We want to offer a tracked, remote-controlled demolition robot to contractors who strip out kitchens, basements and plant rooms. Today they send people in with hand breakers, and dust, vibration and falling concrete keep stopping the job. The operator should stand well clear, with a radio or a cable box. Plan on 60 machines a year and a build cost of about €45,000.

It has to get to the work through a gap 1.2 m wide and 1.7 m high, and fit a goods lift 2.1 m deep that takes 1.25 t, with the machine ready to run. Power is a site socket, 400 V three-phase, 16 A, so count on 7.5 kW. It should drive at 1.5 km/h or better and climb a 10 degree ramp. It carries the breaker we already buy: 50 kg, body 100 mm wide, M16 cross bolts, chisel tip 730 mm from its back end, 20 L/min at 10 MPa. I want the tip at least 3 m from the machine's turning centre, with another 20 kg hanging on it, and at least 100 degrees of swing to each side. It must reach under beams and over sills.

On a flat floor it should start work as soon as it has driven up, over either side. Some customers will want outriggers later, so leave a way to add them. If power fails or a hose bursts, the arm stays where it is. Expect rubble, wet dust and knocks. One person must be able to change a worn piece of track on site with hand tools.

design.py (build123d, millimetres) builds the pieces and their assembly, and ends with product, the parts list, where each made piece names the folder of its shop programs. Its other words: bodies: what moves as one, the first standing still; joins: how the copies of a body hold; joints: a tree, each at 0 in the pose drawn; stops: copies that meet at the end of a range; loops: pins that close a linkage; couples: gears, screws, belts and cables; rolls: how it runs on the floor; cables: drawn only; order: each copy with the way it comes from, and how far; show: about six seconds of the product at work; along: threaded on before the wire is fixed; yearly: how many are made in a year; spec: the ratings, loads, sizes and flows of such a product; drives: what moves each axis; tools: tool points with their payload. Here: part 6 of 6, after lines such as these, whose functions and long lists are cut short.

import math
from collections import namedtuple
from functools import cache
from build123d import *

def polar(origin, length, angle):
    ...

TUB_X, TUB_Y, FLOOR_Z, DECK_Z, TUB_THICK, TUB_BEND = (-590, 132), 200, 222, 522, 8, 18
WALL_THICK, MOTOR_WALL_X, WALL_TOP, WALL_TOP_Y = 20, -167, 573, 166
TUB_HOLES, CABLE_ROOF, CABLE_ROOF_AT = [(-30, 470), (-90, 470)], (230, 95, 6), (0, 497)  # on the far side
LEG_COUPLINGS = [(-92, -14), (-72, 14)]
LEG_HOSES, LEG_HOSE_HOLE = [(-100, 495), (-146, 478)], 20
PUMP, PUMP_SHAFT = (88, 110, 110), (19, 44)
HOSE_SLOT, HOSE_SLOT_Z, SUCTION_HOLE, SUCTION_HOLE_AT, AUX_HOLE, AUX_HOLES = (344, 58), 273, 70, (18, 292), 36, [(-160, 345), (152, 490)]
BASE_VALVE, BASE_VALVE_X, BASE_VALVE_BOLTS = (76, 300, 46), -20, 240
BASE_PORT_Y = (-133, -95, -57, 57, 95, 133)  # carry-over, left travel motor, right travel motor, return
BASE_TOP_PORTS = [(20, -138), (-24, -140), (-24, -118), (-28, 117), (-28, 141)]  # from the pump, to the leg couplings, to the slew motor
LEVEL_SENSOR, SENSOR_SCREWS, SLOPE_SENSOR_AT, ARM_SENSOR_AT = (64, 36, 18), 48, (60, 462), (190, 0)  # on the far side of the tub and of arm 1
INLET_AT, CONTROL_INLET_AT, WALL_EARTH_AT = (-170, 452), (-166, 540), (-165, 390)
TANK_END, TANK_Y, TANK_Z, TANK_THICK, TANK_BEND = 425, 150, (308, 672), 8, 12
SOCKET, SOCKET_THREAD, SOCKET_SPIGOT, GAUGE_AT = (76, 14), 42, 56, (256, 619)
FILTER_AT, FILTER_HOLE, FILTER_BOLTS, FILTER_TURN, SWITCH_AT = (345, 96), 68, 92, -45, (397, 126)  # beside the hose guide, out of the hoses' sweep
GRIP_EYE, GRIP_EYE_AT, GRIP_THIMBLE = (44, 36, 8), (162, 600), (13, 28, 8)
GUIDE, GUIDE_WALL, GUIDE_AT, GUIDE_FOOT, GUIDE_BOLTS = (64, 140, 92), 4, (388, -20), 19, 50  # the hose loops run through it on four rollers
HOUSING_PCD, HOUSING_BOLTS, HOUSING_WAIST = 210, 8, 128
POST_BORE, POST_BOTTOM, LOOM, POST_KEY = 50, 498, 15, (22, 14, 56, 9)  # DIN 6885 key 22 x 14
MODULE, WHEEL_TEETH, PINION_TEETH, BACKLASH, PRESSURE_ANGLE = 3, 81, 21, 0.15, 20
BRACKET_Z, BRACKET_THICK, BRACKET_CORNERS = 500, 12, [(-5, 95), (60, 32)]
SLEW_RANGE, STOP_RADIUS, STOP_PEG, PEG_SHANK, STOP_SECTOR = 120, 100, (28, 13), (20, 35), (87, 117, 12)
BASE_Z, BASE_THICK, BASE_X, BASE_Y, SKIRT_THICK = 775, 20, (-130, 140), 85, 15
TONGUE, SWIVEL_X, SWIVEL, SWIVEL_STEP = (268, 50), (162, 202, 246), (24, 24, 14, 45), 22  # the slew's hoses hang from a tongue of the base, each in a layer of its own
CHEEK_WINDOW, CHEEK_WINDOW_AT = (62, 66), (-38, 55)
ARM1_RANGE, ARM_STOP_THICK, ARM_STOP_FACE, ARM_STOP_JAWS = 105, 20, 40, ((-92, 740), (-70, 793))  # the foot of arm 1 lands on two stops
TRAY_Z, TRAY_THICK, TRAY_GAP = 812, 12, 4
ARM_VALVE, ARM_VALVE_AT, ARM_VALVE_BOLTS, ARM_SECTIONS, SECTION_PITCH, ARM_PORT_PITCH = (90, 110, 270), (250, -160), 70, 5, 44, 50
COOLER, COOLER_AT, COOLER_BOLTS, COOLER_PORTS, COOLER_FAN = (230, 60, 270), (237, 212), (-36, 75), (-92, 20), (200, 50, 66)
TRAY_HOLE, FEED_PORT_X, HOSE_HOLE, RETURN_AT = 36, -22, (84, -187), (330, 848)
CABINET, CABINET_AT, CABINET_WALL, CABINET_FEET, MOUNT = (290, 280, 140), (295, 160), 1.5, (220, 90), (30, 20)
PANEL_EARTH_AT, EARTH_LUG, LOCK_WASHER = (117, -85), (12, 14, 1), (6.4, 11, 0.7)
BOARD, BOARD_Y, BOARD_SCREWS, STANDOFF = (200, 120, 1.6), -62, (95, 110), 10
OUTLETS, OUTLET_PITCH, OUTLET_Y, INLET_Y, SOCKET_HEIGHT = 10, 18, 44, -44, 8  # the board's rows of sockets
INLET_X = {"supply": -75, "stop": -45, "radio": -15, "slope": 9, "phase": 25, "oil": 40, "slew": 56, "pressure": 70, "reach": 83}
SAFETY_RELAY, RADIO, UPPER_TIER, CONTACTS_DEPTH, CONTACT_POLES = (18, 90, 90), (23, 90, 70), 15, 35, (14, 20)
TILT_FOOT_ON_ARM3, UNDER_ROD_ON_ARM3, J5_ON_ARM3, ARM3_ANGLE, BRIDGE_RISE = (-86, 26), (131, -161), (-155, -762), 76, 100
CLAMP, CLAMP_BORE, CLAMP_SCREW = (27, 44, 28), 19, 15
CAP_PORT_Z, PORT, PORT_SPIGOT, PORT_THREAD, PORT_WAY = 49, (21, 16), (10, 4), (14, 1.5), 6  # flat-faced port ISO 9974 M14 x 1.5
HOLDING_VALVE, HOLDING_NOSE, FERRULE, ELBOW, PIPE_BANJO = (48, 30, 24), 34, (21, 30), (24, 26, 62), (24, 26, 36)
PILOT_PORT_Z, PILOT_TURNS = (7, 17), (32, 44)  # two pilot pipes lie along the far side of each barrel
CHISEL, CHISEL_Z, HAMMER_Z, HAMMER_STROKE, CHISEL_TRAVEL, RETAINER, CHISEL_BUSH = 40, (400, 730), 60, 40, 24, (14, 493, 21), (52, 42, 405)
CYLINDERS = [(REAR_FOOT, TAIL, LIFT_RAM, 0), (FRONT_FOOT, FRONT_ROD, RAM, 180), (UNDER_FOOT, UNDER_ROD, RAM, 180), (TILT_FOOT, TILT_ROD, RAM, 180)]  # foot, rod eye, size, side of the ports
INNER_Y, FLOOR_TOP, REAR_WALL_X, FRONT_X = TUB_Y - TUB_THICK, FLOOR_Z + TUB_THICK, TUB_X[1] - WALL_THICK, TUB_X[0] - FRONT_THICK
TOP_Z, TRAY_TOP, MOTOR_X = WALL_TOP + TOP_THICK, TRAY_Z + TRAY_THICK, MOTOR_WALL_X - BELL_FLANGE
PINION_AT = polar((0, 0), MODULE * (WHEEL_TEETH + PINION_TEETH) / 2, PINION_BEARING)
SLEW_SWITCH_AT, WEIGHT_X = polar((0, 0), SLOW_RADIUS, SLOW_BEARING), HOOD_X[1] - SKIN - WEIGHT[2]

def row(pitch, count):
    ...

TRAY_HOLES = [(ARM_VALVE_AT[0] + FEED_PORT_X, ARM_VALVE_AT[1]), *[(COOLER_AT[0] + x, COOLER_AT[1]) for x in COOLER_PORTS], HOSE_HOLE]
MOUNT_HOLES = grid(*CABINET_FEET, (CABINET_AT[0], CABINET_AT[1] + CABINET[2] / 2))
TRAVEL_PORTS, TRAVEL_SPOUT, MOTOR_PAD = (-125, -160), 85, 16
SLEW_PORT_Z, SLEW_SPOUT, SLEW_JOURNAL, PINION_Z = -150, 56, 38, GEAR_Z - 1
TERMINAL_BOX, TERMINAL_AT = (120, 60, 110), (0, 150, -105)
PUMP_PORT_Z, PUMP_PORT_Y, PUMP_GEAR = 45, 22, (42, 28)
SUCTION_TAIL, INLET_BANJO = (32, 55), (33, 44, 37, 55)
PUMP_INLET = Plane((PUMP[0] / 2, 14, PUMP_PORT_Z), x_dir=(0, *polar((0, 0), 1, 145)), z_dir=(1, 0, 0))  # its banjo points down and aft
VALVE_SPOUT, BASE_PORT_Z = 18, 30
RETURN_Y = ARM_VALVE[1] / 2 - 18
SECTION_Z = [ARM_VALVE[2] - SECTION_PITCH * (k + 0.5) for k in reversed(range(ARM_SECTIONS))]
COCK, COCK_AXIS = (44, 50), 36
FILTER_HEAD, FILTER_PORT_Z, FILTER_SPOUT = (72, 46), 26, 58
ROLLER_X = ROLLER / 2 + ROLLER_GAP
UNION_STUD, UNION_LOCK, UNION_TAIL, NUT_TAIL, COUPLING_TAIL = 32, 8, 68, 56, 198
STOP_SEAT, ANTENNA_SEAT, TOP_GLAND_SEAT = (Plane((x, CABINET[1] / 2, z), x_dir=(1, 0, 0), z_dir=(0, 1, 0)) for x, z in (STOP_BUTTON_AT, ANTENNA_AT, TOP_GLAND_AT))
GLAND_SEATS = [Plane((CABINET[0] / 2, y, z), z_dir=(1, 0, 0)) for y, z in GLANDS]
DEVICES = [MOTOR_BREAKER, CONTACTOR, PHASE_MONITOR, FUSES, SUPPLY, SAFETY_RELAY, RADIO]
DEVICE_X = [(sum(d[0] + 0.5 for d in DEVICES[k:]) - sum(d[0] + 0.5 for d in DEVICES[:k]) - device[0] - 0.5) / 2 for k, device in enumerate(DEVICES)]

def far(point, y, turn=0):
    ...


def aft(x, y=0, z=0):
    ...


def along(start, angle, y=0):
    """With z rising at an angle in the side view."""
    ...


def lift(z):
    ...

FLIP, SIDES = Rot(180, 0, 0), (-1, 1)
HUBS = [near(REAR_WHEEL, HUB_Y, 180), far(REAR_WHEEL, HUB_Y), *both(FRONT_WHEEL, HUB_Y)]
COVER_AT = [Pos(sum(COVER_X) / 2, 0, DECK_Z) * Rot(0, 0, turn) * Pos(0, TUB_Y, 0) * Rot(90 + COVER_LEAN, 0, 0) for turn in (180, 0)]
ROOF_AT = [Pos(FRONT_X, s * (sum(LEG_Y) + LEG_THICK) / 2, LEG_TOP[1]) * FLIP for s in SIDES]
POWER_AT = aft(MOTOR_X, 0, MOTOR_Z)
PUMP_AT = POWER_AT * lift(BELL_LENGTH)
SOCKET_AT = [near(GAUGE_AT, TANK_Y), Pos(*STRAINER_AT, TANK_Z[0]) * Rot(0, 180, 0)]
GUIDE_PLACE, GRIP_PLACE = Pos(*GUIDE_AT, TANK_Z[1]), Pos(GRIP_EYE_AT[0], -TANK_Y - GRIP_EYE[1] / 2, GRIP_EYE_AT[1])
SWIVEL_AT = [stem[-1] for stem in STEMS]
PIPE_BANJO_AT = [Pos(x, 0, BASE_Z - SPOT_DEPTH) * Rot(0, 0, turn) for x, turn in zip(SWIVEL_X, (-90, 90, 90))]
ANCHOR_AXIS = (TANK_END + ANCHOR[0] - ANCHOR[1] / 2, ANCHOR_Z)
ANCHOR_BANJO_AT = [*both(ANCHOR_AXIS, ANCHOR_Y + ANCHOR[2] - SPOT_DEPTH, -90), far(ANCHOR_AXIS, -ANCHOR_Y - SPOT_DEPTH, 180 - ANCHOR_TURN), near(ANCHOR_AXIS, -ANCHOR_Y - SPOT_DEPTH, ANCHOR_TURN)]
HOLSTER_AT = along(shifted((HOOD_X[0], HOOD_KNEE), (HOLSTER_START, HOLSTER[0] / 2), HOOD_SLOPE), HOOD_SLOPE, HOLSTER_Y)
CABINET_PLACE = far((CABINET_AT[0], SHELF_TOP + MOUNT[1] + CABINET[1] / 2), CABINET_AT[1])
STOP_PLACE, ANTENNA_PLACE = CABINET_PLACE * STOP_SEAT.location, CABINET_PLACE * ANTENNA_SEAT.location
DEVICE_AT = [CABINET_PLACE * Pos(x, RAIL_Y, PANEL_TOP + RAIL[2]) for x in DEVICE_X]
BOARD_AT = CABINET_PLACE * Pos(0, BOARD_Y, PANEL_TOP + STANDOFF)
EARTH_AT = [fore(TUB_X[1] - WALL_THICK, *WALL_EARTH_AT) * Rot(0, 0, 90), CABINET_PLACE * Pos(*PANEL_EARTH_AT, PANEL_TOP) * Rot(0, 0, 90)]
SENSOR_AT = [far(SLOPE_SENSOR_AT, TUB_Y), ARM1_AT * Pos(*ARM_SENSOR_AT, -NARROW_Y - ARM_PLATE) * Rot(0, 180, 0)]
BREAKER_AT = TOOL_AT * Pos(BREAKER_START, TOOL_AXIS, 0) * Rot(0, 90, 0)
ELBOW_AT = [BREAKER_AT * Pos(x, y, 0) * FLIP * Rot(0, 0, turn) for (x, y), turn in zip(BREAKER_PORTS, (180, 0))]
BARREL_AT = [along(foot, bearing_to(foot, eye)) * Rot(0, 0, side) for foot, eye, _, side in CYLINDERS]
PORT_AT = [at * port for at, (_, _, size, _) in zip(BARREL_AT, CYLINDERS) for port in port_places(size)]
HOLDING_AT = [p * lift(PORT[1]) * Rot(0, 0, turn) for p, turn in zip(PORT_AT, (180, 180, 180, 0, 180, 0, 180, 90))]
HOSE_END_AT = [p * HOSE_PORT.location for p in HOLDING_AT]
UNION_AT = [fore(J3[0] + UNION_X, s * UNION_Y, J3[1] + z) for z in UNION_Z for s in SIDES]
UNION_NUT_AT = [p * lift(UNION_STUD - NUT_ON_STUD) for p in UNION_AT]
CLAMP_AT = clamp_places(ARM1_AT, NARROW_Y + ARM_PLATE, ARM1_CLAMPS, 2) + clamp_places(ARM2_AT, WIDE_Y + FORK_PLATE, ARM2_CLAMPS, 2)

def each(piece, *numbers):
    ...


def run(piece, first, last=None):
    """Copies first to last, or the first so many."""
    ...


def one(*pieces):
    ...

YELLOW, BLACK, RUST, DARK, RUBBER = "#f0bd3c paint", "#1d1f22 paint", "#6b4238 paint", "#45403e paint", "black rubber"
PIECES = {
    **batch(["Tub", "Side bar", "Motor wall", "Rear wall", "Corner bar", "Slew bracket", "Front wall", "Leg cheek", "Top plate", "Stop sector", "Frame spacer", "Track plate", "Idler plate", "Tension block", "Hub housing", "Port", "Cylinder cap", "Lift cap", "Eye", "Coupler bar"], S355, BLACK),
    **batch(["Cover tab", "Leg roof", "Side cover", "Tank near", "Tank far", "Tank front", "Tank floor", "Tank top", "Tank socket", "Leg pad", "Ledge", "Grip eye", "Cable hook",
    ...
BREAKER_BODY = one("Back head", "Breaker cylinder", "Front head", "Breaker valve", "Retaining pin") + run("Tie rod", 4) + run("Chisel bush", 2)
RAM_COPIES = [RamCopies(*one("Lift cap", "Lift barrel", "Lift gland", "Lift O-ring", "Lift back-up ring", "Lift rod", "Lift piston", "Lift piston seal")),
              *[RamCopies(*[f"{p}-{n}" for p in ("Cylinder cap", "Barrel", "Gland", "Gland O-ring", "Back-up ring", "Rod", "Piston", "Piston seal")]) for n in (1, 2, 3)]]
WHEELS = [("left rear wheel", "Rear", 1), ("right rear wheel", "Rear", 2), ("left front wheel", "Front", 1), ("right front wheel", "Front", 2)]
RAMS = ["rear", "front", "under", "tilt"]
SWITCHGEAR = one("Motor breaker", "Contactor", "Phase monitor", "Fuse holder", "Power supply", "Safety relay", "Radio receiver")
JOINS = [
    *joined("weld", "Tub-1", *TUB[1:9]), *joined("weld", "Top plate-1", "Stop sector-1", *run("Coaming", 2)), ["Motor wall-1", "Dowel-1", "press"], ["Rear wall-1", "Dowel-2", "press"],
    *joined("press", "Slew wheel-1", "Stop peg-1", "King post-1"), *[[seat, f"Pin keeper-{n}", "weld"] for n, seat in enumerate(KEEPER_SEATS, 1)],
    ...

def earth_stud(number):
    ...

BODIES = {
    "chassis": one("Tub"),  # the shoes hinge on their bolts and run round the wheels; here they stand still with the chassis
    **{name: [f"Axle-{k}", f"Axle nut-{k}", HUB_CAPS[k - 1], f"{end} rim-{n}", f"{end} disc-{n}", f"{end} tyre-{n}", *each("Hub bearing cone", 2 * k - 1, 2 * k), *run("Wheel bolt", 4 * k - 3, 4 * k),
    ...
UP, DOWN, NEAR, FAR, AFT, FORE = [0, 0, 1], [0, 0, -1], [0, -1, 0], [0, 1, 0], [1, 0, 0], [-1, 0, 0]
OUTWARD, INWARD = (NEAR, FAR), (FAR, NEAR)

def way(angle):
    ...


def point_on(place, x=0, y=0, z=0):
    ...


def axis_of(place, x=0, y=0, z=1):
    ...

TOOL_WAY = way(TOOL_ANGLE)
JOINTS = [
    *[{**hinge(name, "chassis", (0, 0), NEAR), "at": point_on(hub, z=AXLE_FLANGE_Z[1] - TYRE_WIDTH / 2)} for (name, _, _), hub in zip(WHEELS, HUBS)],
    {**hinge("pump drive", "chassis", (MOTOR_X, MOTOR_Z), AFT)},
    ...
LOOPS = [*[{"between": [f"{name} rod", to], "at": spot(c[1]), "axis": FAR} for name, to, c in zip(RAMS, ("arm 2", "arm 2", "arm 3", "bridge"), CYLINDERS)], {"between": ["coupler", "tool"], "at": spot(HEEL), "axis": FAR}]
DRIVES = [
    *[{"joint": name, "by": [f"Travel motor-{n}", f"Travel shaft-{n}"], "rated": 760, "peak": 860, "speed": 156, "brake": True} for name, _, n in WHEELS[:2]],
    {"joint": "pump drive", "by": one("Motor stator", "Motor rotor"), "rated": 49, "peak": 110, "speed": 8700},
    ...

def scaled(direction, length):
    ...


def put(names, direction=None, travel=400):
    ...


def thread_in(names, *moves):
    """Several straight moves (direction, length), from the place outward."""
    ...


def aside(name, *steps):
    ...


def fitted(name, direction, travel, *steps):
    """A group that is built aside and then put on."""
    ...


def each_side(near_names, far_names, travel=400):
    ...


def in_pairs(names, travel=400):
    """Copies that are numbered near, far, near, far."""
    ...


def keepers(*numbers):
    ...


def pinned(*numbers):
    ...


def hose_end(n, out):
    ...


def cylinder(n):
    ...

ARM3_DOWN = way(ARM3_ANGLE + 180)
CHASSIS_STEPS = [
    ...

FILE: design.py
    put(run("Front bolt", 6), FORE), put(run("Leg coupling", 2) + run("Plug", 2), UP),
    *fitted("tank", AFT, 500, put("Tank near-1"), put("Tank far-1", FAR), put("Tank floor-1", FORE), put("Tank front-1", FORE), put("Tank top-1", UP), put("Cable hook-1", UP), put("Tank socket-2", DOWN),
            *each_side(one("Tank socket", "Leg pad", "Ledge", "Grip eye"), "Shelf-1"), put(run("Hose anchor", 2), AFT), *in_pairs(run("Anchor banjo", 2)),
            thread_in("Anchor banjo-3", (FAR, 10), (AFT, 200)), thread_in("Anchor banjo-4", (NEAR, 10), (AFT, 200)),
            put(one("Sight glass") + run("Leg pad washer", 4), NEAR), put(run("Leg pad bolt", 4), NEAR), put(["Suction strainer-1", "Plug-3"], DOWN),
            put(one("Oil switch", "Return filter", "Lid gasket"), UP), put(one("Tank lid") + run("Filter screw", 2), UP), put(run("Lid bolt", 6), UP),
            put(one("Hose guide") + run("Level roller", 2) + run("Side roller", 2), UP), put(run("Guide bolt", 2), UP)),
    *[thread_in(each("Tank bolt", 2 * n - 1, 2 * n), (AFT, 40), (out, 70), (UP, 400)) for n, out in enumerate(OUTWARD, 1)], thread_in(one("Mains inlet", "Control inlet"), (AFT, 25), (NEAR, 70), (UP, 400)),
    put("Grip thimble-1", UP), put("Grip bolt-1", UP), thread_in("Grip nut-1", (DOWN, 22), (NEAR, 100)), put(run("Rubber mount", 4), UP),
    *fitted("cabinet", UP, 400, put("Cabinet-1"), put(run("Cable gland", 4), FORE), thread_in(run("Gland nut", 4), (AFT, 10), (FAR, 200)), put("Small cable gland-1", UP), thread_in("Small gland nut-1", (DOWN, 10), (FAR, 200)),
            *fitted("panel", FAR, 200, put("Mounting panel-1"), put(one("Rail") + run("Standoff", 6), FAR), put(one("Driver board") + run("Rail screw", 2), FAR), put(run("Board screw", 6), FAR),
                    put(SWITCHGEAR, FAR), *[put(name, FAR) for name in earth_stud(2)], put(one("Earth nut") + run("Rail nut", 2), NEAR)),
            put(run("Panel screw", 4), FAR), put(one("Stop guard", "Antenna"), UP), put("Stop button-1", UP), thread_in(one("Stop contacts", "Antenna nut"), (DOWN, 12), (FAR, 200))),
    *[thread_in(f"Mount nut-{n}", (UP, 12), (FAR, CABINET_AT[1] + CABINET[2] + 20 - y), (UP, 400)) for n, (_, y) in enumerate(MOUNT_HOLES, 1)],
    aside("door", put("Cabinet door-1"), put("Switch handle-1", FAR), put("Handle nut-1", NEAR)), thread_in("@door", (FAR, 46), (UP, 400)),
    put("Deck lid-1", UP), put(each("Cover screw", 5, 6), FORE),
]
TURRET_STEPS = [
    *fitted("turret", UP, 400, put("Turret base-1"), put("King post-1", DOWN), put("Column skirt-1", DOWN), put(run("Turret cheek", 2), FORE, 500), put(each("Inner ring", 11, 12), UP), put(run("Arm stop", 2), FORE),
            put("Tray-1", AFT, 500), put(run("Hood lug", 2), UP), *keepers(12, 13),
            *fitted("column", DOWN, 400, put("Top plate-1"), put("Stop sector-1", DOWN), put("Coaming-1", UP), put("Coaming-2", UP), put("Slew housing-1", UP), put(run("Housing screw", HOUSING_BOLTS), UP),
                    put("Grease nipple-16", FAR), put("Grease nipple-17", UP), put(one("Upper slew cup", "Upper slew cone"), UP), put("Slew seal-1", UP)),
            put("Setting ring-1", DOWN), put(one("Lower slew cup", "Lower slew cone"), DOWN), *[thread_in(key, (out, 12), (DOWN, 200)) for key, out in zip(run("Post key", 2), (AFT, FORE))], put("Lower slew seal-1", DOWN),
            *fitted("slew wheel", DOWN, 200, put("Slew wheel-1"), put("Stop peg-1", UP)), put("Post nut-1", DOWN), put("Post liner-1", DOWN),
            put(each("Stem extension", 1, 3), DOWN), put("Stem extension-2", DOWN), *[put(f"Swivel elbow-{n}", DOWN) for n in (3, 2, 1)], put(run("Pipe banjo", 3), UP),
            put(one("Arm valve", "Oil cooler", "Post grommet") + each("Grommet", 3), UP), put("Pressure sensor-1", AFT), put(each("Valve bolt", 3, 4) + run("Tray bolt", 2), DOWN)),
    *[thread_in(each("Top plate screw", n, n + 1, n + 4, n + 5), (UP, 75), (out, 400)) for n, out in zip((1, 3), OUTWARD)],
    *in_pairs(run("Side cover", 2)), *[put(each("Cover screw", 2 * n - 1, 2 * n), axis_of(place, z=-1)) for n, place in enumerate(COVER_AT, 1)],
    put("Counterweight-1", UP), thread_in(run("Weight bolt", 4), (DOWN, 45), (AFT, 200)),
]
ARM_STEPS = [
    *fitted("arm 1", UP, 900, put("Arm one side-1"), put(run("Main boss", 2), FAR), put(run("Arm one web", 2), FAR), put("Arm one side-2", FAR), *in_pairs(run("Pin flag", 2)), *keepers(1), *in_pairs(run("Main bush", 4)),
            *each_side(run("Hose clamp", 3), run("Hose clamp", 4, 5)), put("Clamp plate-1", NEAR), *each_side(one("Clamp screw") + run("Plate bolt", 2), run("Clamp screw", 2, 3)),
            put("Inclination sensor-2", FAR), put(each("Sensor screw", 3, 4), FAR)), *pinned(13),
    cylinder(1), put("@cylinder 1", axis_of(BARREL_AT[0]), 900), *pinned(12),
    *fitted("hood", UP, 800, put("Hood back-1"), *each_side("Hood near-1", "Hood far-1"), put(one("Slot wall near", "Slot wall far"), DOWN), put(one("Hood front near", "Hood front far"), FORE),
            *fitted("holster", FORE, 200, put("Holster-1"), put("Holster end-1", axis_of(HOLSTER_AT, z=-1)))),
    put(run("Hood bolt", 2), FORE, 1000), put(run("Hood bolt", 3, 4), AFT),
    *fitted("arm 2", UP, 300, put("Arm two tube-1"), put("Beam end-5", FORE), *in_pairs(run("Arm two side", 2) + run("Arm two fork", 2) + run("Union plate", 2)), *in_pairs(run("Collar", 2) + run("Fork collar", 2)), put(run("Inner ring", 6), DOWN), put("Guard pad-1", UP), *keepers(7, 8, 9, 14, 15),
            *[thread_in(each("Bulkhead union", n, n + 2), (AFT, 35), (out, 200)) for n, out in enumerate(OUTWARD, 1)],
            *[thread_in(each("Union lock nut", n, n + 2), (FORE, 30), (out, 200)) for n, out in enumerate(OUTWARD, 1)],
            *[thread_in([f"Hose nut-{n}", f"Quick coupling-{n}"], (FORE, 20), (out, 200)) for n, out in enumerate(OUTWARD, 1)],
            *each_side(run("Hose clamp", 6, 9), run("Hose clamp", 10, 11)), *each_side(run("Clamp screw", 4, 7), run("Clamp screw", 8, 9))), *pinned(14, 7),
    cylinder(2), put("@cylinder 2", FORE, 1200), *pinned(1, 8),
    *fitted("forearm", FORE, 1000, put("Arm three tube-1"), put("Arm tip-1", ARM3_DOWN), put("Arm three strap-1", way(ARM3_ANGLE - 90)), *in_pairs(run("Head plate", 2)), put("Main boss-3", NEAR), *in_pairs(run("Pin flag", 3, 6)),
            *keepers(2, 3), *in_pairs(run("Main bush", 5, 6)), put(each("Small bush", 11, 12), NEAR),
            *fitted("holder", DOWN, 300, put("Holder plate-1"), *in_pairs(run("Holder cheek", 2)), put(run("Inner ring", 7, 10), FORE), *keepers(10, 11)), *pinned(10),
            put("Bridge link-1", FORE), *fitted("bridge link", FORE, 400, put("Bridge link-2"), *keepers(4, 5, 6)), put(run("Thrust washer", 2), FORE), *pinned(4),
            *fitted("coupler", DOWN, 300, put("Coupler bar-1"), put(each("Eye", 9, 10), NEAR), put(each("Small bush", 9, 10), NEAR)), *pinned(6, 11), cylinder(4), put("@cylinder 4", FORE), *pinned(2, 5),
            *fitted("cradle", TOOL_WAY, 400, put("Cradle back-1"), *in_pairs(run("Cradle side", 2)), *each_side(run("Cradle rim", 2) + one("Cradle rib", "Low rib", "Cradle doubler"), run("Cradle rim", 3, 4) + ["Cradle rib-2", "Low rib-2", "Cradle doubler-2"])),
            put(run("Holder bolt", 4), TOOL_WAY, 800), put(BREAKER_BODY + one("Breaker piston", "Chisel"), TOOL_WAY, 800), put(run("Cradle bolt", 4) + run("Nose bolt", 4), FAR), put(run("Nose washer", 4), NEAR), put(run("Cradle nut", 8), NEAR),
            *[thread_in(f"Breaker elbow-{n}", (scaled(TOOL_WAY, -1), 10), (axis_of(place, 1, 0, 0), 200)) for n, place in enumerate(ELBOW_AT, 1)]), *pinned(15),
    cylinder(3), thread_in("@cylinder 3", (DOWN, 130), (NEAR, 700)), *pinned(9, 3), *[hose_end(n, NEAR) for n in (2, 4, 6, 8)],
]
ORDER = CHASSIS_STEPS + TURRET_STEPS + ARM_STEPS

SHOW = [{"move": {"arm 1": 30, "arm 2": 45, "arm 3": 45}, "seconds": 1.4}, {"move": {"slew": -50, "arm 3": 70, "tilt": 80, "roll": 300}, "seconds": 1.4}, {"move": {"arm 1": 61, "arm 2": 50, "arm 3": 60, "tilt": 49}, "seconds": 1.2},
        *[{"move": {"blow": at}, "seconds": seconds} for _ in range(3) for at, seconds in ((-HAMMER_STROKE, 0.2), (0, 0.1))], {"move": {"arm 1": 40, "slew": 0}, "seconds": 1.2}]


# Hoses, pipes and cables. Each hose is as long as its joints' whole ranges ask
def line(diameter, *stations, finish=RUBBER):
    """Through points, and through places along their z; a body's name says what carries the stations after it."""
    marks = []
    for station in stations:
        if isinstance(station, str):
            body = station
        else:
            marks.append((body, station.position, Vector(axis_of(station))) if isinstance(station, Location) else (body, Vector(station), None))
    through = []
    for k, (body, point, axis) in enumerate(marks):
        onward = sum(((b[1] - a[1]).normalized() for a, b in zip(marks[max(k - 1, 0):k + 1], marks[max(k, 1):k + 2])), Vector())
        through.append([body, list(point), list(axis * math.copysign(1, axis.dot(onward)) if axis else onward.normalized())])
    return {"d": diameter, "finish": finish, "through": through}


def tail(place, reach, height):
    """The end of a hose tail that points along the x of a place."""
    return place * Pos(reach, 0, height) * Rot(0, 90, 0)


def across(x, y, z):
    return far((x, z), y)


def upright(x, y, z):
    return Pos(x, y, z)


def via(x, y, z, bearing, aside):
    """A hose heads along a bearing in the side view, and aside from it toward the far side."""
    return along((x, z), bearing, y) * Rot(-aside, 0, 0)


def pilot_pipe(n, height, turn):
    """From the hose's side of one holding valve to the pilot piston of the other."""
    (_, _, size, side), valves = CYLINDERS[n], HOLDING_AT[2 * n:2 * n + 2]
    start, end = (across(x, HOLDING_VALVE[1] / 2 - 1, z) for x, _, z in (point_on(valve, z=height) for valve in valves))
    beside = [BARREL_AT[n] * Pos(*polar((0, 0), (size.barrel + PILOT_PIPE) / 2 + 1, -turn if side else turn), z) for z in (CAP_PORT_Z + 45, size.gland_z - 52)]
    return line(PILOT_PIPE, f"{RAMS[n]} barrel", start, *beside, end, finish=BLACK)


# Pressure hoses are compact two-braid hose to SAE 100R16 and EN 857 2SC, for 28 MPa or more
THIN_HOSE = 13  # DN6, least bend radius 50
TRAVEL_HOSE = 15  # DN8, least bend radius 55
HOSE, BREAKER_HOSE = 17, 19  # DN10, bare and in an abrasion sleeve, least bend radius 65
PIPE, THIN_PIPE, PILOT_PIPE, POWER_CABLE, BASE_LOOM, LEAD, CORE = 15, 12, 6, 13, 10, 6, 3
RAM_END = [place * lift(8 + FERRULE[1]) for place in HOSE_END_AT]
ELBOW_END = [tail(place, ELBOW[2], ELBOW[1] / 2 - 1) for place in ELBOW_AT]

IN_CLAMP = [tail(place, 0, CLAMP[2] / 2) for place in CLAMP_AT]
UNION_REAR = [place * lift(-UNION_TAIL) for place in UNION_AT]
UNION_FRONT = [place * lift(length) for place, length in zip(UNION_NUT_AT, (NUT_TAIL, NUT_TAIL, COUPLING_TAIL, COUPLING_TAIL))]
SECTION = [aft(ARM_VALVE_AT[0] - ARM_VALVE[0] / 2 - VALVE_SPOUT, ARM_VALVE_AT[1] + y, TRAY_TOP + z) for z in SECTION_Z for y in row(ARM_PORT_PITCH, 2)]
BASE_REAR = [aft(BASE_VALVE_X + BASE_VALVE[0] / 2 + VALVE_SPOUT, y, FLOOR_TOP + BASE_PORT_Z) for y in BASE_PORT_Y]
BASE_TOP = [upright(BASE_VALVE_X + x, y, FLOOR_TOP + BASE_VALVE[2] + VALVE_SPOUT) for x, y in BASE_TOP_PORTS]
FILTER_IN = aft(FILTER_AT[0] + FILTER_SPOUT, FILTER_AT[1], TANK_Z[1] + FILTER_PORT_Z)
ANCHOR_END = [tail(place, ELBOW[2], ELBOW[1] / 2 - 1) for place in ANCHOR_BANJO_AT]
UNDER_TRAY = [upright(*p, TRAY_TOP - VALVE_SPOUT) for p in TRAY_HOLES[:3]]  # the arm valve's feed, the cooler's outlet and its inlet
IN_GUIDE = [(GUIDE_AT[0] + ROLLER_X, GUIDE_AT[1] + lane * (BREAKER_HOSE + 3), TANK_Z[1] + GUIDE[2] / 2) for lane in (0, 1, -1)]
SWIVEL_END = [tail(place, SWIVEL[3], SWIVEL[2]) for place in SWIVEL_AT]
PIPE_START = [tail(place, PIPE_BANJO[2], PIPE_BANJO[1] / 2 - 1) for place in PIPE_BANJO_AT]
LEG_END = [ROOF_AT[0] * Pos(*p, -30) for p in LEG_COUPLINGS]
WINDOW_X, WINDOW_Z = CHEEK_WINDOW_AT[0], BASE_Z + CHEEK_WINDOW_AT[1]
TRAVEL_BOWS = [[(385, 60, 245, 355, 20), (472, 165, 230, 240, 85)], [(390, 40, 280, 356, 9), (470, 145, 251, 245, 70)]]  # to the far motor's two ports
IN_MOTOR_WALL = Pos(MOTOR_WALL_X, *AUX_HOLES[0])
LEG_WAYS = [[via(-80, -154, 350, 158, -18), IN_MOTOR_WALL * via(-18, -8, 3, 168, -2), via(-365, -160, 435, 150, 10), via(FRONT_X, *LEG_HOSES[0], 185, -5)],
            [via(-80, -135, 350, 159, -22), IN_MOTOR_WALL * via(-2, 6, -4, 182, -1), via(-280, -160, 355, 165, -5), via(FRONT_X, *LEG_HOSES[1], 178, -13)]]  # behind the front wall
ARM_HOSES = [
    line(THIN_HOSE, "turret", SECTION[8], via(65, -145, 985, 253, 24), via(140, -100, 850, 340, 5), via(315, -65, 915, 70, 13), "rear barrel", via(275, -25, 1015, 160, 20), RAM_END[0]),
    line(THIN_HOSE, "turret", SECTION[9], via(95, -125, 1005, 255, 15), via(131, -69, 926, 345, 40), via(260, 25, 1005, 75, 20), "rear barrel", via(289, 70, 1167, 85, 20), via(350, 125, 1390, 50, -30),
         via(390, 50, 1405, 290, -65), RAM_END[1]),
    line(HOSE, "turret", SECTION[2], via(-45, -165, 840, 190, 15), via(-233, -133, 851, 153, 19), "front barrel", via(-190, -10, 1140, 67, 16), RAM_END[3]),
    line(HOSE, "turret", SECTION[3], via(3, -92, 902, 216, 2), via(-170, -140, 810, 170, -25), "front barrel", via(-250, -165, 1035, 72, 28), via(-242, -51, 1075, 249, 68), RAM_END[2]),
    line(HOSE, "turret", SECTION[4], via(35, -145, 860, 225, 10), via(-155, -120, 775, 155, 5), "arm 1", via(-200, -100, 935, 58, 12), IN_CLAMP[2], IN_CLAMP[1], via(140, -95, 1215, 19, -21),
         via(220, -115, 1315, 91, 4), "arm 2", via(165, -100, 1390, 162, 13), IN_CLAMP[7], via(-165, -135, 1340, 218, -8), "under barrel", via(-385, -130, 1185, 200, 55), via(-395, -40, 1200, 57, 52), RAM_END[4]),
    line(HOSE, "turret", SECTION[5], via(45, -130, 880, 230, 10), via(-155, -100, 745, 160, 1), "arm 1", via(-210, -90, 885, 65, 5), IN_CLAMP[0], via(200, -195, 1275, 65, 11),
         via(190, -155, 1355, 136, 31), "arm 2", via(60, -105, 1350, 205, 5), IN_CLAMP[8], "under barrel", via(-300, -65, 1265, 195, 15), RAM_END[5]),
    line(HOSE, "turret", SECTION[6], via(-45, -150, 810, 200, 5), via(-133, -132, 832, 130, 14), "arm 1", via(-65, -105, 1040, 45, 0), via(62, -74, 1168, 28, 9), "arm 2", via(220, -90, 1355, 110, -10),
         IN_CLAMP[5], via(-270, -75, 1415, 180, 0), UNION_REAR[0]),
    line(HOSE, "arm 2", UNION_FRONT[0], via(-800, -125, 1415, 230, -30), "arm 3", via(-795, -200, 1175, 260, -5), "tilt barrel", via(-930, -185, 1050, 205, 25), RAM_END[7]),
    line(BREAKER_HOSE, "turret", SECTION[0], via(*HOSE_HOLE, TRAY_Z, 256, -14), via(-30, -280, 740, 178, -20), via(-175, -265, 815, 115, 10), "arm 1", via(-30, -290, 1075, 40, 10),
         via(143, -294, 1306, 75, 35), "arm 2", IN_CLAMP[6], via(-240, -75, 1395, 180, 0), UNION_REAR[2]),
    line(BREAKER_HOSE, "arm 2", UNION_FRONT[2], via(-855, -129, 1365, 241, -48), "arm 3", via(-840, -290, 1230, 270, -35), via(-895, -330, 875, 255, 15), "tool", via(-930, -185, 660, 275, 55), ELBOW_END[0]),
    line(HOSE, "turret", SECTION[7], via(25, -145, 910, 233, 18), via(-40, -45, 845, 200, 70), via(-80, 135, 820, 190, 55), via(-175, 185, 870, 125, -5), "arm 1", via(-50, 60, 1105, 40, -5),
         IN_CLAMP[4], via(210, 110, 1295, 67, 4), "arm 2", via(175, 95, 1410, 145, -10), IN_CLAMP[9], via(-300, 75, 1420, 180, 0), UNION_REAR[1]),
    line(HOSE, "arm 2", UNION_FRONT[1], via(-765, 95, 1430, 200, 15), "arm 3", via(-880, 155, 1200, 260, -5), "tilt barrel", via(-945, 70, 1110, 170, -55), via(-975, 5, 1170, 86, -20), RAM_END[6]),
    line(BREAKER_HOSE, "turret", SECTION[1], via(50, -115, 850, 216, 16), via(-10, -85, 825, 198, 44), via(-30, 115, 830, 225, 88), via(-120, 215, 820, 170, 10), "arm 1", via(-207, 185, 884, 110, -35),
         IN_CLAMP[3], via(165, 195, 1230, 50, 25), via(190, 200, 1320, 98, -20), "arm 2", IN_CLAMP[10], via(-400, 80, 1400, 176, 3), UNION_REAR[3]),
    line(BREAKER_HOSE, "arm 2", UNION_FRONT[3], via(-850, 95, 1365, 230, 20), "arm 3", via(-820, 155, 1135, 280, 0), via(-670, 210, 810, 255, 10), "tool", via(-905, 140, 625, 215, -65), ELBOW_END[1]),
]
PILOT_PIPES = [pilot_pipe(n, *way_along) for n in range(len(RAMS)) for way_along in zip(PILOT_PORT_Z, PILOT_TURNS)]
# The short runs are steel pipes with cutting-ring fittings
CHASSIS_HOSES = [
    line(SUCTION_TAIL[0], "chassis", tail(PUMP_AT * PUMP_INLET.location, INLET_BANJO[3], INLET_BANJO[2] / 2 - 1), via(REAR_WALL_X + 6, 28, 276, 335, -25), tail(SOCKET_AT[1] * lift(SOCKET[1]), SUCTION_TAIL[1], COCK_AXIS)),
    line(PIPE, "chassis", PUMP_AT * Pos(-PUMP[0] / 2 - 26, PUMP_PORT_Y, PUMP_PORT_Z) * Rot(0, 90, 0), BASE_TOP[0], finish="zinc steel"),
    *[line(THIN_PIPE, "chassis", top, aft(PINION_AT[0] - SLEW_SPOUT, y, BRACKET_Z + SLEW_PORT_Z), finish="zinc steel") for top, (_, y) in zip(BASE_TOP[3:], BASE_TOP_PORTS[3:])],
    line(PIPE + 3, "turret", across(RETURN_AT[0], ARM_VALVE_AT[1] + RETURN_Y + 2 * VALVE_SPOUT, RETURN_AT[1]), across(RETURN_AT[0], COOLER_AT[1] - COOLER[1] / 2 - VALVE_SPOUT, RETURN_AT[1]), finish="zinc steel"),
    *[line(BREAKER_HOSE, "chassis", port, via(TANK_END - 125, s * 90, 250, 348, -s * 10), via(ANCHOR_AXIS[0], s * 70, 320, 72, -s * 5), end) for s, port, end in zip(SIDES, (BASE_REAR[0], BASE_REAR[-1]), ANCHOR_END)],
    # Three loops in abrasion sleeves cross the slew: carry-over to the arm valve, cooler to filter, base return to the cooler.
    # The turret draws up to 430 of each over the guide's rollers, and the loop's weight takes it back; the elbows turn toward the guide, so the hoses run straight and clear of the column
    line(BREAKER_HOSE, "chassis", ANCHOR_END[2], via(560, 110, 270, 325, 70), via(585, 205, 315, 90, 30), via(555, 170, 460, 105, -50), via(495, -25, 680, 122, 1), via(*IN_GUIDE[0], 193, 2), "turret", SWIVEL_END[0]),
    line(BREAKER_HOSE, "chassis", FILTER_IN, via(515, 165, 590, 278, 38), via(515, 205, 405, 281, -32), via(525, 35, 380, 105, -55), via(480, -5, 655, 105, 10), via(*IN_GUIDE[1], 175, -3), "turret", SWIVEL_END[1]),
    line(BREAKER_HOSE, "chassis", ANCHOR_END[3], via(560, 150, 205, 345, 30), via(645, 190, 240, 55, 10), via(615, 90, 445, 120, -45), via(495, -50, 665, 135, -5), via(*IN_GUIDE[2], 159, 11), "turret", SWIVEL_END[2]),
    *[line(PIPE, "turret", start, (start.position.X, 0.4 * y, start.position.Z - 3), ((start.position.X + 3 * x) / 4, 0.85 * y, BASE_Z - 8), end, finish="zinc steel")
      for start, end, (x, y) in zip(PIPE_START, UNDER_TRAY, TRAY_HOLES)],
    *[line(TRAVEL_HOSE, "chassis", BASE_REAR[port], *[via(x, s * y, z, bearing, s * aside) for x, y, z, bearing, aside in bow], tail(hub * Rot(0, 0, 180), TRAVEL_SPOUT, spout))
      for s, hub, ports in zip(SIDES, HUBS, ((1, 2), (4, 3))) for port, bow, spout in zip(ports, TRAVEL_BOWS, TRAVEL_PORTS)],
    *[line(THIN_HOSE, "chassis", top, *way, end) for top, way, end in zip(BASE_TOP[1:3], LEG_WAYS, LEG_END)],
]

# Supply rails: 400 V, 3 phases and earth, 16 A, from the site's residual-current breaker through the mains inlet, the motor breaker and the contactor to the motor (15 A); none of it leaves the chassis.
# 24 V, 10 A, from the power supply, behind two fuses, to the board (fuse 5 A), the radio receiver and the safety relay; 24 V behind the safety relay's contacts (6 A), 4.3 A at most, to all coils and the fan; 5 V, 0.1 A, made on the board.
# Motor: contactor, by the motor cable. The motor breaker trips on overload and on a short circuit; the handle on the cabinet's door resets it, and locks it off. The fuses lie behind that door.
# Stop: each of two channels runs in series from the safety relay through a contact of the button and one of the receiver's stop relay, and back; either drops the relay, which cuts the contactor and every valve.
# Its feedback loop runs through the contactor's mirror contact and the receiver's start contact, and back, so it resets only by hand and with the contactor open.
# Valves of the four cylinders and the breaker: board outlets 1 to 5, by the turret loom. Travel, slew and leg valves: outlets 6 to 9, by the base loom; the brakes are lifted by the oil. Contactor coil and fan: outlet 10.
# Pressure sensor and arm 1's inclination sensor (by the turret loom), the chassis' inclination sensor, oil switch, filter switch, slew switch, phase monitor: board inputs. Antenna and control inlet: by their leads to the receiver, which speaks to the board.
# Earth: a core of the supply cable and of the motor cable, with studs on the chassis and in the cabinet, and a lead from the latter to the power supply. The turret loom is a torsion cable: gripped at the top of the king post, it twists over 650 mm.
# A cable of several cores is drawn to one of its terminals
def terminal(device, column, side):
    width, height, depth = DEVICES[device]
    return DEVICE_AT[device] * Pos(column * width / 3.4, side * (height - 16) / 2, depth - 22)


def upper_terminal(device, column, side):
    width, _, depth = DEVICES[device]
    return DEVICE_AT[device] * Pos(column * width / 3.4, side * UPPER_TIER, depth)


def button_terminal(channel, pole):
    return STOP_PLACE * Pos(channel * CONTACT_POLES[0] / 2, pole * CONTACT_POLES[1] / 2, -CABINET_WALL - CONTACTS_DEPTH)


def in_cabinet(x, y, z):
    return tuple(point_on(CABINET_PLACE, x, y, z))


def socket(x, y):
    return BOARD_AT * Pos(x, y, BOARD[2] + SOCKET_HEIGHT)


def inlet(name):
    return socket(INLET_X[name], INLET_Y)


def outlet(number):
    return socket(row(OUTLET_PITCH, OUTLETS)[-number], OUTLET_Y)


def in_gland(number, x=0, y=0):
    """Through a gland, from outside."""
    return [CABINET_PLACE * [*GLAND_SEATS, TOP_GLAND_SEAT][number - 1].location * Pos(x, y, z) for z in (28, -8)]


def through_tub(number, x=0, z=0):
    """Through a grommet in the tub's far side."""
    return across(TUB_HOLES[number - 1][0] + x, TUB_Y - TUB_THICK, TUB_HOLES[number - 1][1] + z)


def jumper(start, end, rise, colour="blue"):
    a, b = start.position, end.position
    return line(CORE, "chassis", start, (*((a + b) / 2 + Vector(0, rise, 0)),), end, finish=f"{colour} plastic")


PHASES, EARTH = ((-1, "brown"), (0, "black"), (1, "grey")), "green plastic"
EARTH_END = [place * Pos(EARTH_LUG[1], 0, LOCK_WASHER[2] + EARTH_LUG[1]) for place in EARTH_AT]
INLET_END = aft(TUB_X[1] + 100, *INLET_AT)
VALVE_PLUG = across(ARM_VALVE_AT[0], ARM_VALVE_AT[1] + ARM_VALVE[1] / 2, TRAY_TOP + SECTION_Z[0])
MAINS_WAY = [aft(TUB_X[1] - 18, *INLET_AT), (20, -140, 458), (-45, -30, 472), (-78, 100, 475), through_tub(2, 0, 7), aft(-20, 274, 478), *in_gland(1)]
MOTOR_WAY = [POWER_AT * Pos(*TERMINAL_AT) * Pos(TERMINAL_BOX[0] / 2 + 22, 0, 0) * Rot(0, 90, 0), (-262, 135, 512), aft(MOTOR_WALL_X, *AUX_HOLES[1]), through_tub(2, 0, -7), aft(-35, 246, 462), *in_gland(2)]
BASE_WAY = [through_tub(1, -6, -5), aft(20, 238, 440)]
SHEATH_ENDS, LOOM_ENDS = (in_cabinet(124, 0, 114), in_cabinet(124, 0, 76)), (in_cabinet(-30, -45, 70), in_cabinet(45, -40, 100))  # where the cores fan out
WIRING = [
    line(POWER_CABLE + 3, "chassis", INLET_END, (295, -190, 470), (368, -222, 482), (418, -236, 445), (405, -250, 385), (370, -268, 335)),  # the trailing cable goes on to the site's socket
    line(BASE_LOOM, "chassis", aft(TUB_X[1] + 30, *CONTROL_INLET_AT), (208, -174, 550), (262, -186, 566), (335, -196, 540), (372, -196, 470), (372, -220, 380), (345, -250, 320)),  # and this one to the hand unit
    line(LEAD, "chassis", tail(GRIP_PLACE, GRIP_THIMBLE[1] / 2 - 2, GRIP_EYE[2] + GRIP_THIMBLE[2] / 2), (239, -184, 602), (339, -192, 546), (385, -195, 505), finish="zinc steel"),
    line(POWER_CABLE, "chassis", *MAINS_WAY, SHEATH_ENDS[0]),
    line(POWER_CABLE, "chassis", *MOTOR_WAY, SHEATH_ENDS[1]),
    *[line(CORE, "chassis", end, in_cabinet(DEVICE_X[n] + 14 * k, 0, 104 + 4 * k), terminal(n, k, -1), finish=f"{colour} plastic") for n, end in enumerate(SHEATH_ENDS) for k, colour in PHASES],
    line(BASE_LOOM, "chassis", aft(BASE_VALVE_X - BASE_VALVE[0] / 2 - 45, 112, FLOOR_TOP + BASE_VALVE[2] / 2), (-136, 125, 290), (-100, 140, 365), (-50, 140, 435), *BASE_WAY, *in_gland(3), LOOM_ENDS[0]),
    line(LOOM, "chassis", LOOM_ENDS[1], *in_gland(4)[::-1], aft(45, 272, 432), through_tub(1, 6, 3), across(0, 55, 452), upright(0, 0, POST_BOTTOM + 10), "turret", upright(0, 0, BASE_Z),
         aft(55, 0, 828), aft(160, 20, 835), (232, 5, 872), (250, -50, 896), VALVE_PLUG),
    line(CORE + 1, "turret", aft(ARM_VALVE_AT[0] + ARM_VALVE[0] / 2 + 44, ARM_VALVE_AT[1], TRAY_TOP + 24), (352, -145, 862), (335, -98, 875), (280, -85, 892), VALVE_PLUG * Pos(-10, 0, 0)),
    line(CORE + 1, "turret", across(COOLER_AT[0], COOLER_AT[1] - COOLER[1] / 2 - COOLER_FAN[2], TRAY_TOP + COOLER[2] / 2), (250, 92, 930), (268, 20, 900), VALVE_PLUG * Pos(-10, 6, 0)),
    line(CORE + 1, "chassis", upright(*SLEW_SWITCH_AT, BRACKET_Z - 32), (45, 62, 450), (-10, 100, 440), through_tub(1, -8, 6), aft(20, 238, 450), *in_gland(3, 0, 5), in_cabinet(95, -80, 70), inlet("slew")),
    line(CORE + 1, "chassis", aft(TUB_X[1] - 12, *CONTROL_INLET_AT), (60, -150, 500), (-35, -50, 482), (-45, 60, 478), through_tub(1, -3, 10), aft(20, 238, 455), *in_gland(3, 5, 0), in_cabinet(60, -20, 100), in_cabinet(-70, -20, 100), terminal(6, 1, -1)),
    line(CORE + 1, "chassis", upright(*SWITCH_AT, TANK_Z[1] + 30), (390, 150, 712), (345, 205, 670), (265, 232, 672), *in_gland(5), in_cabinet(40, 95, 125), in_cabinet(28, 0, 122), inlet("oil")),
    line(CORE + 1, "chassis", upright(FILTER_AT[0] + 18, FILTER_AT[1] + 14, TANK_Z[1] + FILTER_HEAD[1]), (382, 120, 728), upright(*SWITCH_AT, TANK_Z[1] + 30)),
    line(CORE, "chassis", ANTENNA_PLACE * lift(-10), in_cabinet(-78, 95, 125), DEVICE_AT[6] * lift(RADIO[2])),
    *[line(CORE + 1, "chassis", end, outlet(n)) for end, numbers in zip(LOOM_ENDS, ((6, 7, 8, 9), (1, 2, 3, 4, 5, 10))) for n in numbers],
    *[line(CORE + 1, "chassis", LOOM_ENDS[1], inlet(name)) for name in ("pressure", "reach")],
    line(CORE + 1, "chassis", SENSOR_AT[0] * lift(LEVEL_SENSOR[2]), (85, 234, 450), *in_gland(3, 0, -5), in_cabinet(40, -85, 70), inlet("slope")),
    line(CORE + 1, "arm 1", tail(SENSOR_AT[1], LEVEL_SENSOR[0] / 2, LEVEL_SENSOR[2] / 2), (-125, 76, 900), "turret", (-115, 88, 835), across(WINDOW_X, 60, WINDOW_Z - 18),
         aft(55, 12, 826), aft(160, 31, 833), (236, 15, 870), (258, -45, 894), VALVE_PLUG * Pos(-10, -6, 0)),
    *[jumper(terminal(0, k, 1), terminal(1, k, 1), 24, colour) for k, colour in PHASES],
    *[jumper(terminal(1, k, 1), terminal(2, k, 1), 30, colour) for k, colour in PHASES],
    *[jumper(terminal(1, k, 1), terminal(3, k, -1), 46, colour) for k, colour in PHASES[::2]],
    *[jumper(terminal(3, k, 1), terminal(4, k, 1), 36, colour) for k, colour in PHASES[::2]],
    *[jumper(terminal(4, k, -1), inlet("supply") * Pos(2.5 * k, 0, 0), 48, colour) for k, colour in ((-1, "red"), (1, "blue"))],
    *[jumper(terminal(6, -1, -1), inlet("radio") * Pos(x, 0, 0), 52, colour) for x, colour in ((-5, "red"), (-2, "blue"), (3, "grey"))],
    *[jumper(terminal(5, k, -1), inlet("stop") * Pos(5 * k, 0, 0), 46, colour) for k, colour in ((-1, "red"), (0, "blue"), (1, "red"))],
    *[wire for k in (-1, 1) for wire in (  # a stop channel: relay to button, button to receiver, receiver to relay
        line(CORE, "chassis", terminal(5, k, 1), in_cabinet(-99 + 3 * k, 88 + 3 * k, 124), button_terminal(k, -1), finish="black plastic"),
        line(CORE, "chassis", button_terminal(k, 1), in_cabinet(-113 + 7 * k, 92, 90), terminal(6, k, 1), finish="black plastic"),
        jumper(upper_terminal(6, k, 1), upper_terminal(5, k, 1), 24 - 4 * k, "black"))],
    # The feedback loop: relay to mirror contact, mirror contact to start contact, start contact to relay
    jumper(terminal(5, 0, 1), upper_terminal(1, -1, 1), 32, "grey"), jumper(upper_terminal(1, 1, 1), terminal(6, 0, 1), 46, "grey"), jumper(upper_terminal(6, 0, 1), upper_terminal(5, 0, 1), 24, "grey"),
    *[jumper(terminal(2, k, -1), inlet("phase") * Pos(2 * k, 0, 0), 52, "grey") for k in (-1, 1)],
    *[jumper(upper_terminal(1, k, -1), outlet(10) * Pos(2 * k - 3.5, 0, 0), 60, colour) for k, colour in ((-1, "red"), (1, "blue"))],
    line(CORE, "chassis", MAINS_WAY[0], (72, -168, 432), EARTH_END[0], finish=EARTH),
    *[line(CORE, "chassis", *sheath, in_cabinet(116, -30, z), EARTH_END[1], finish=EARTH) for sheath, z in ((MAINS_WAY, 96), (MOTOR_WAY, 60))],  # inside these cables as far as the glands
    line(CORE, "chassis", terminal(4, 0, 1), in_cabinet(-30, 126, 124), in_cabinet(105, 126, 110), in_cabinet(131, 90, 70), in_cabinet(130, -35, 50), EARTH_END[1], finish=EARTH),
]
CABLES = ARM_HOSES + PILOT_PIPES + CHASSIS_HOSES + WIRING
product = {
    "name": "Tracked demolition robot",
    "yearly": 60,
    "pieces": PIECES,
    "bodies": BODIES,
    "joins": JOINS,
    "joints": JOINTS,
    "loops": LOOPS,
    "couples": [{"follows": "slew pinion", "drive": "slew", "ratio": -WHEEL_TEETH / PINION_TEETH, "between": ["Slew pinion-1", "Slew wheel-1"]}],
    "stops": [{"joint": "slew", "at": s * SLEW_RANGE, "between": one("Stop peg", "Stop sector")} for s in SIDES]
    + [{"joint": "arm 1", "at": ARM1_RANGE, "between": one("Arm one side", "Arm stop")}]
    + [{"joint": "chisel", "at": 0, "between": one("Chisel", "Breaker piston")}, {"joint": "chisel", "at": CHISEL_TRAVEL, "between": one("Chisel", "Retaining pin")}],
    "drives": DRIVES,
    # At full reach across the tracks, with the rated load, the centre of mass lies 50 inside the tyres' centre line and 103 inside their edge: that load is under half the tipping load (ISO 10567 allows three quarters).
    # The board keeps the machine upright by its two inclination sensors. With arm 1 beyond 45 degrees, arm and slew creep at a quarter of their speed: arm 1 lands with 2.5 J, and overturning on 2 degrees takes over 70 J.
    # Where the ground slopes over 2 degrees across the tracks, arm 1 stops at 45 degrees, where the machine would tip only beyond 14; over 7 degrees the arm only folds
    # If a sensor's signal fails, the board stops the slew and lets the arm only fold
    "tools": [{"on": "Chisel-1", "at": point_on(BREAKER_AT, z=CHISEL_Z[1]), "payload_kg": 20}],
    # The tyres run on the pads, which they drive by friction, and only the pads touch the floor
    "rolls": {"along": FORE, "wheels": [[name, f"{end} tyre-{n}"] for name, end, n in WHEELS]},
    "cables": CABLES,
    "order": ORDER,
    "show": SHOW,
    "spec": {"grams": 950000,
             "size": [1720, 1120, 1480], "volts": 400, "watts": 7500, "loads": [{"in": r.barrel, "bar": bar} for r, bar in zip(RAM_COPIES, (210, 190, 190, 190))],
             "flows": [{"of": "hydraulic oil", "bar": 190, "in": point_on(RAM_END[k], z=-2), "out": point_on(PORT_AT[k], z=-PORT_SPIGOT[1] - 3), "bore": PORT_WAY - 1} for k in (3, 6)]},
}
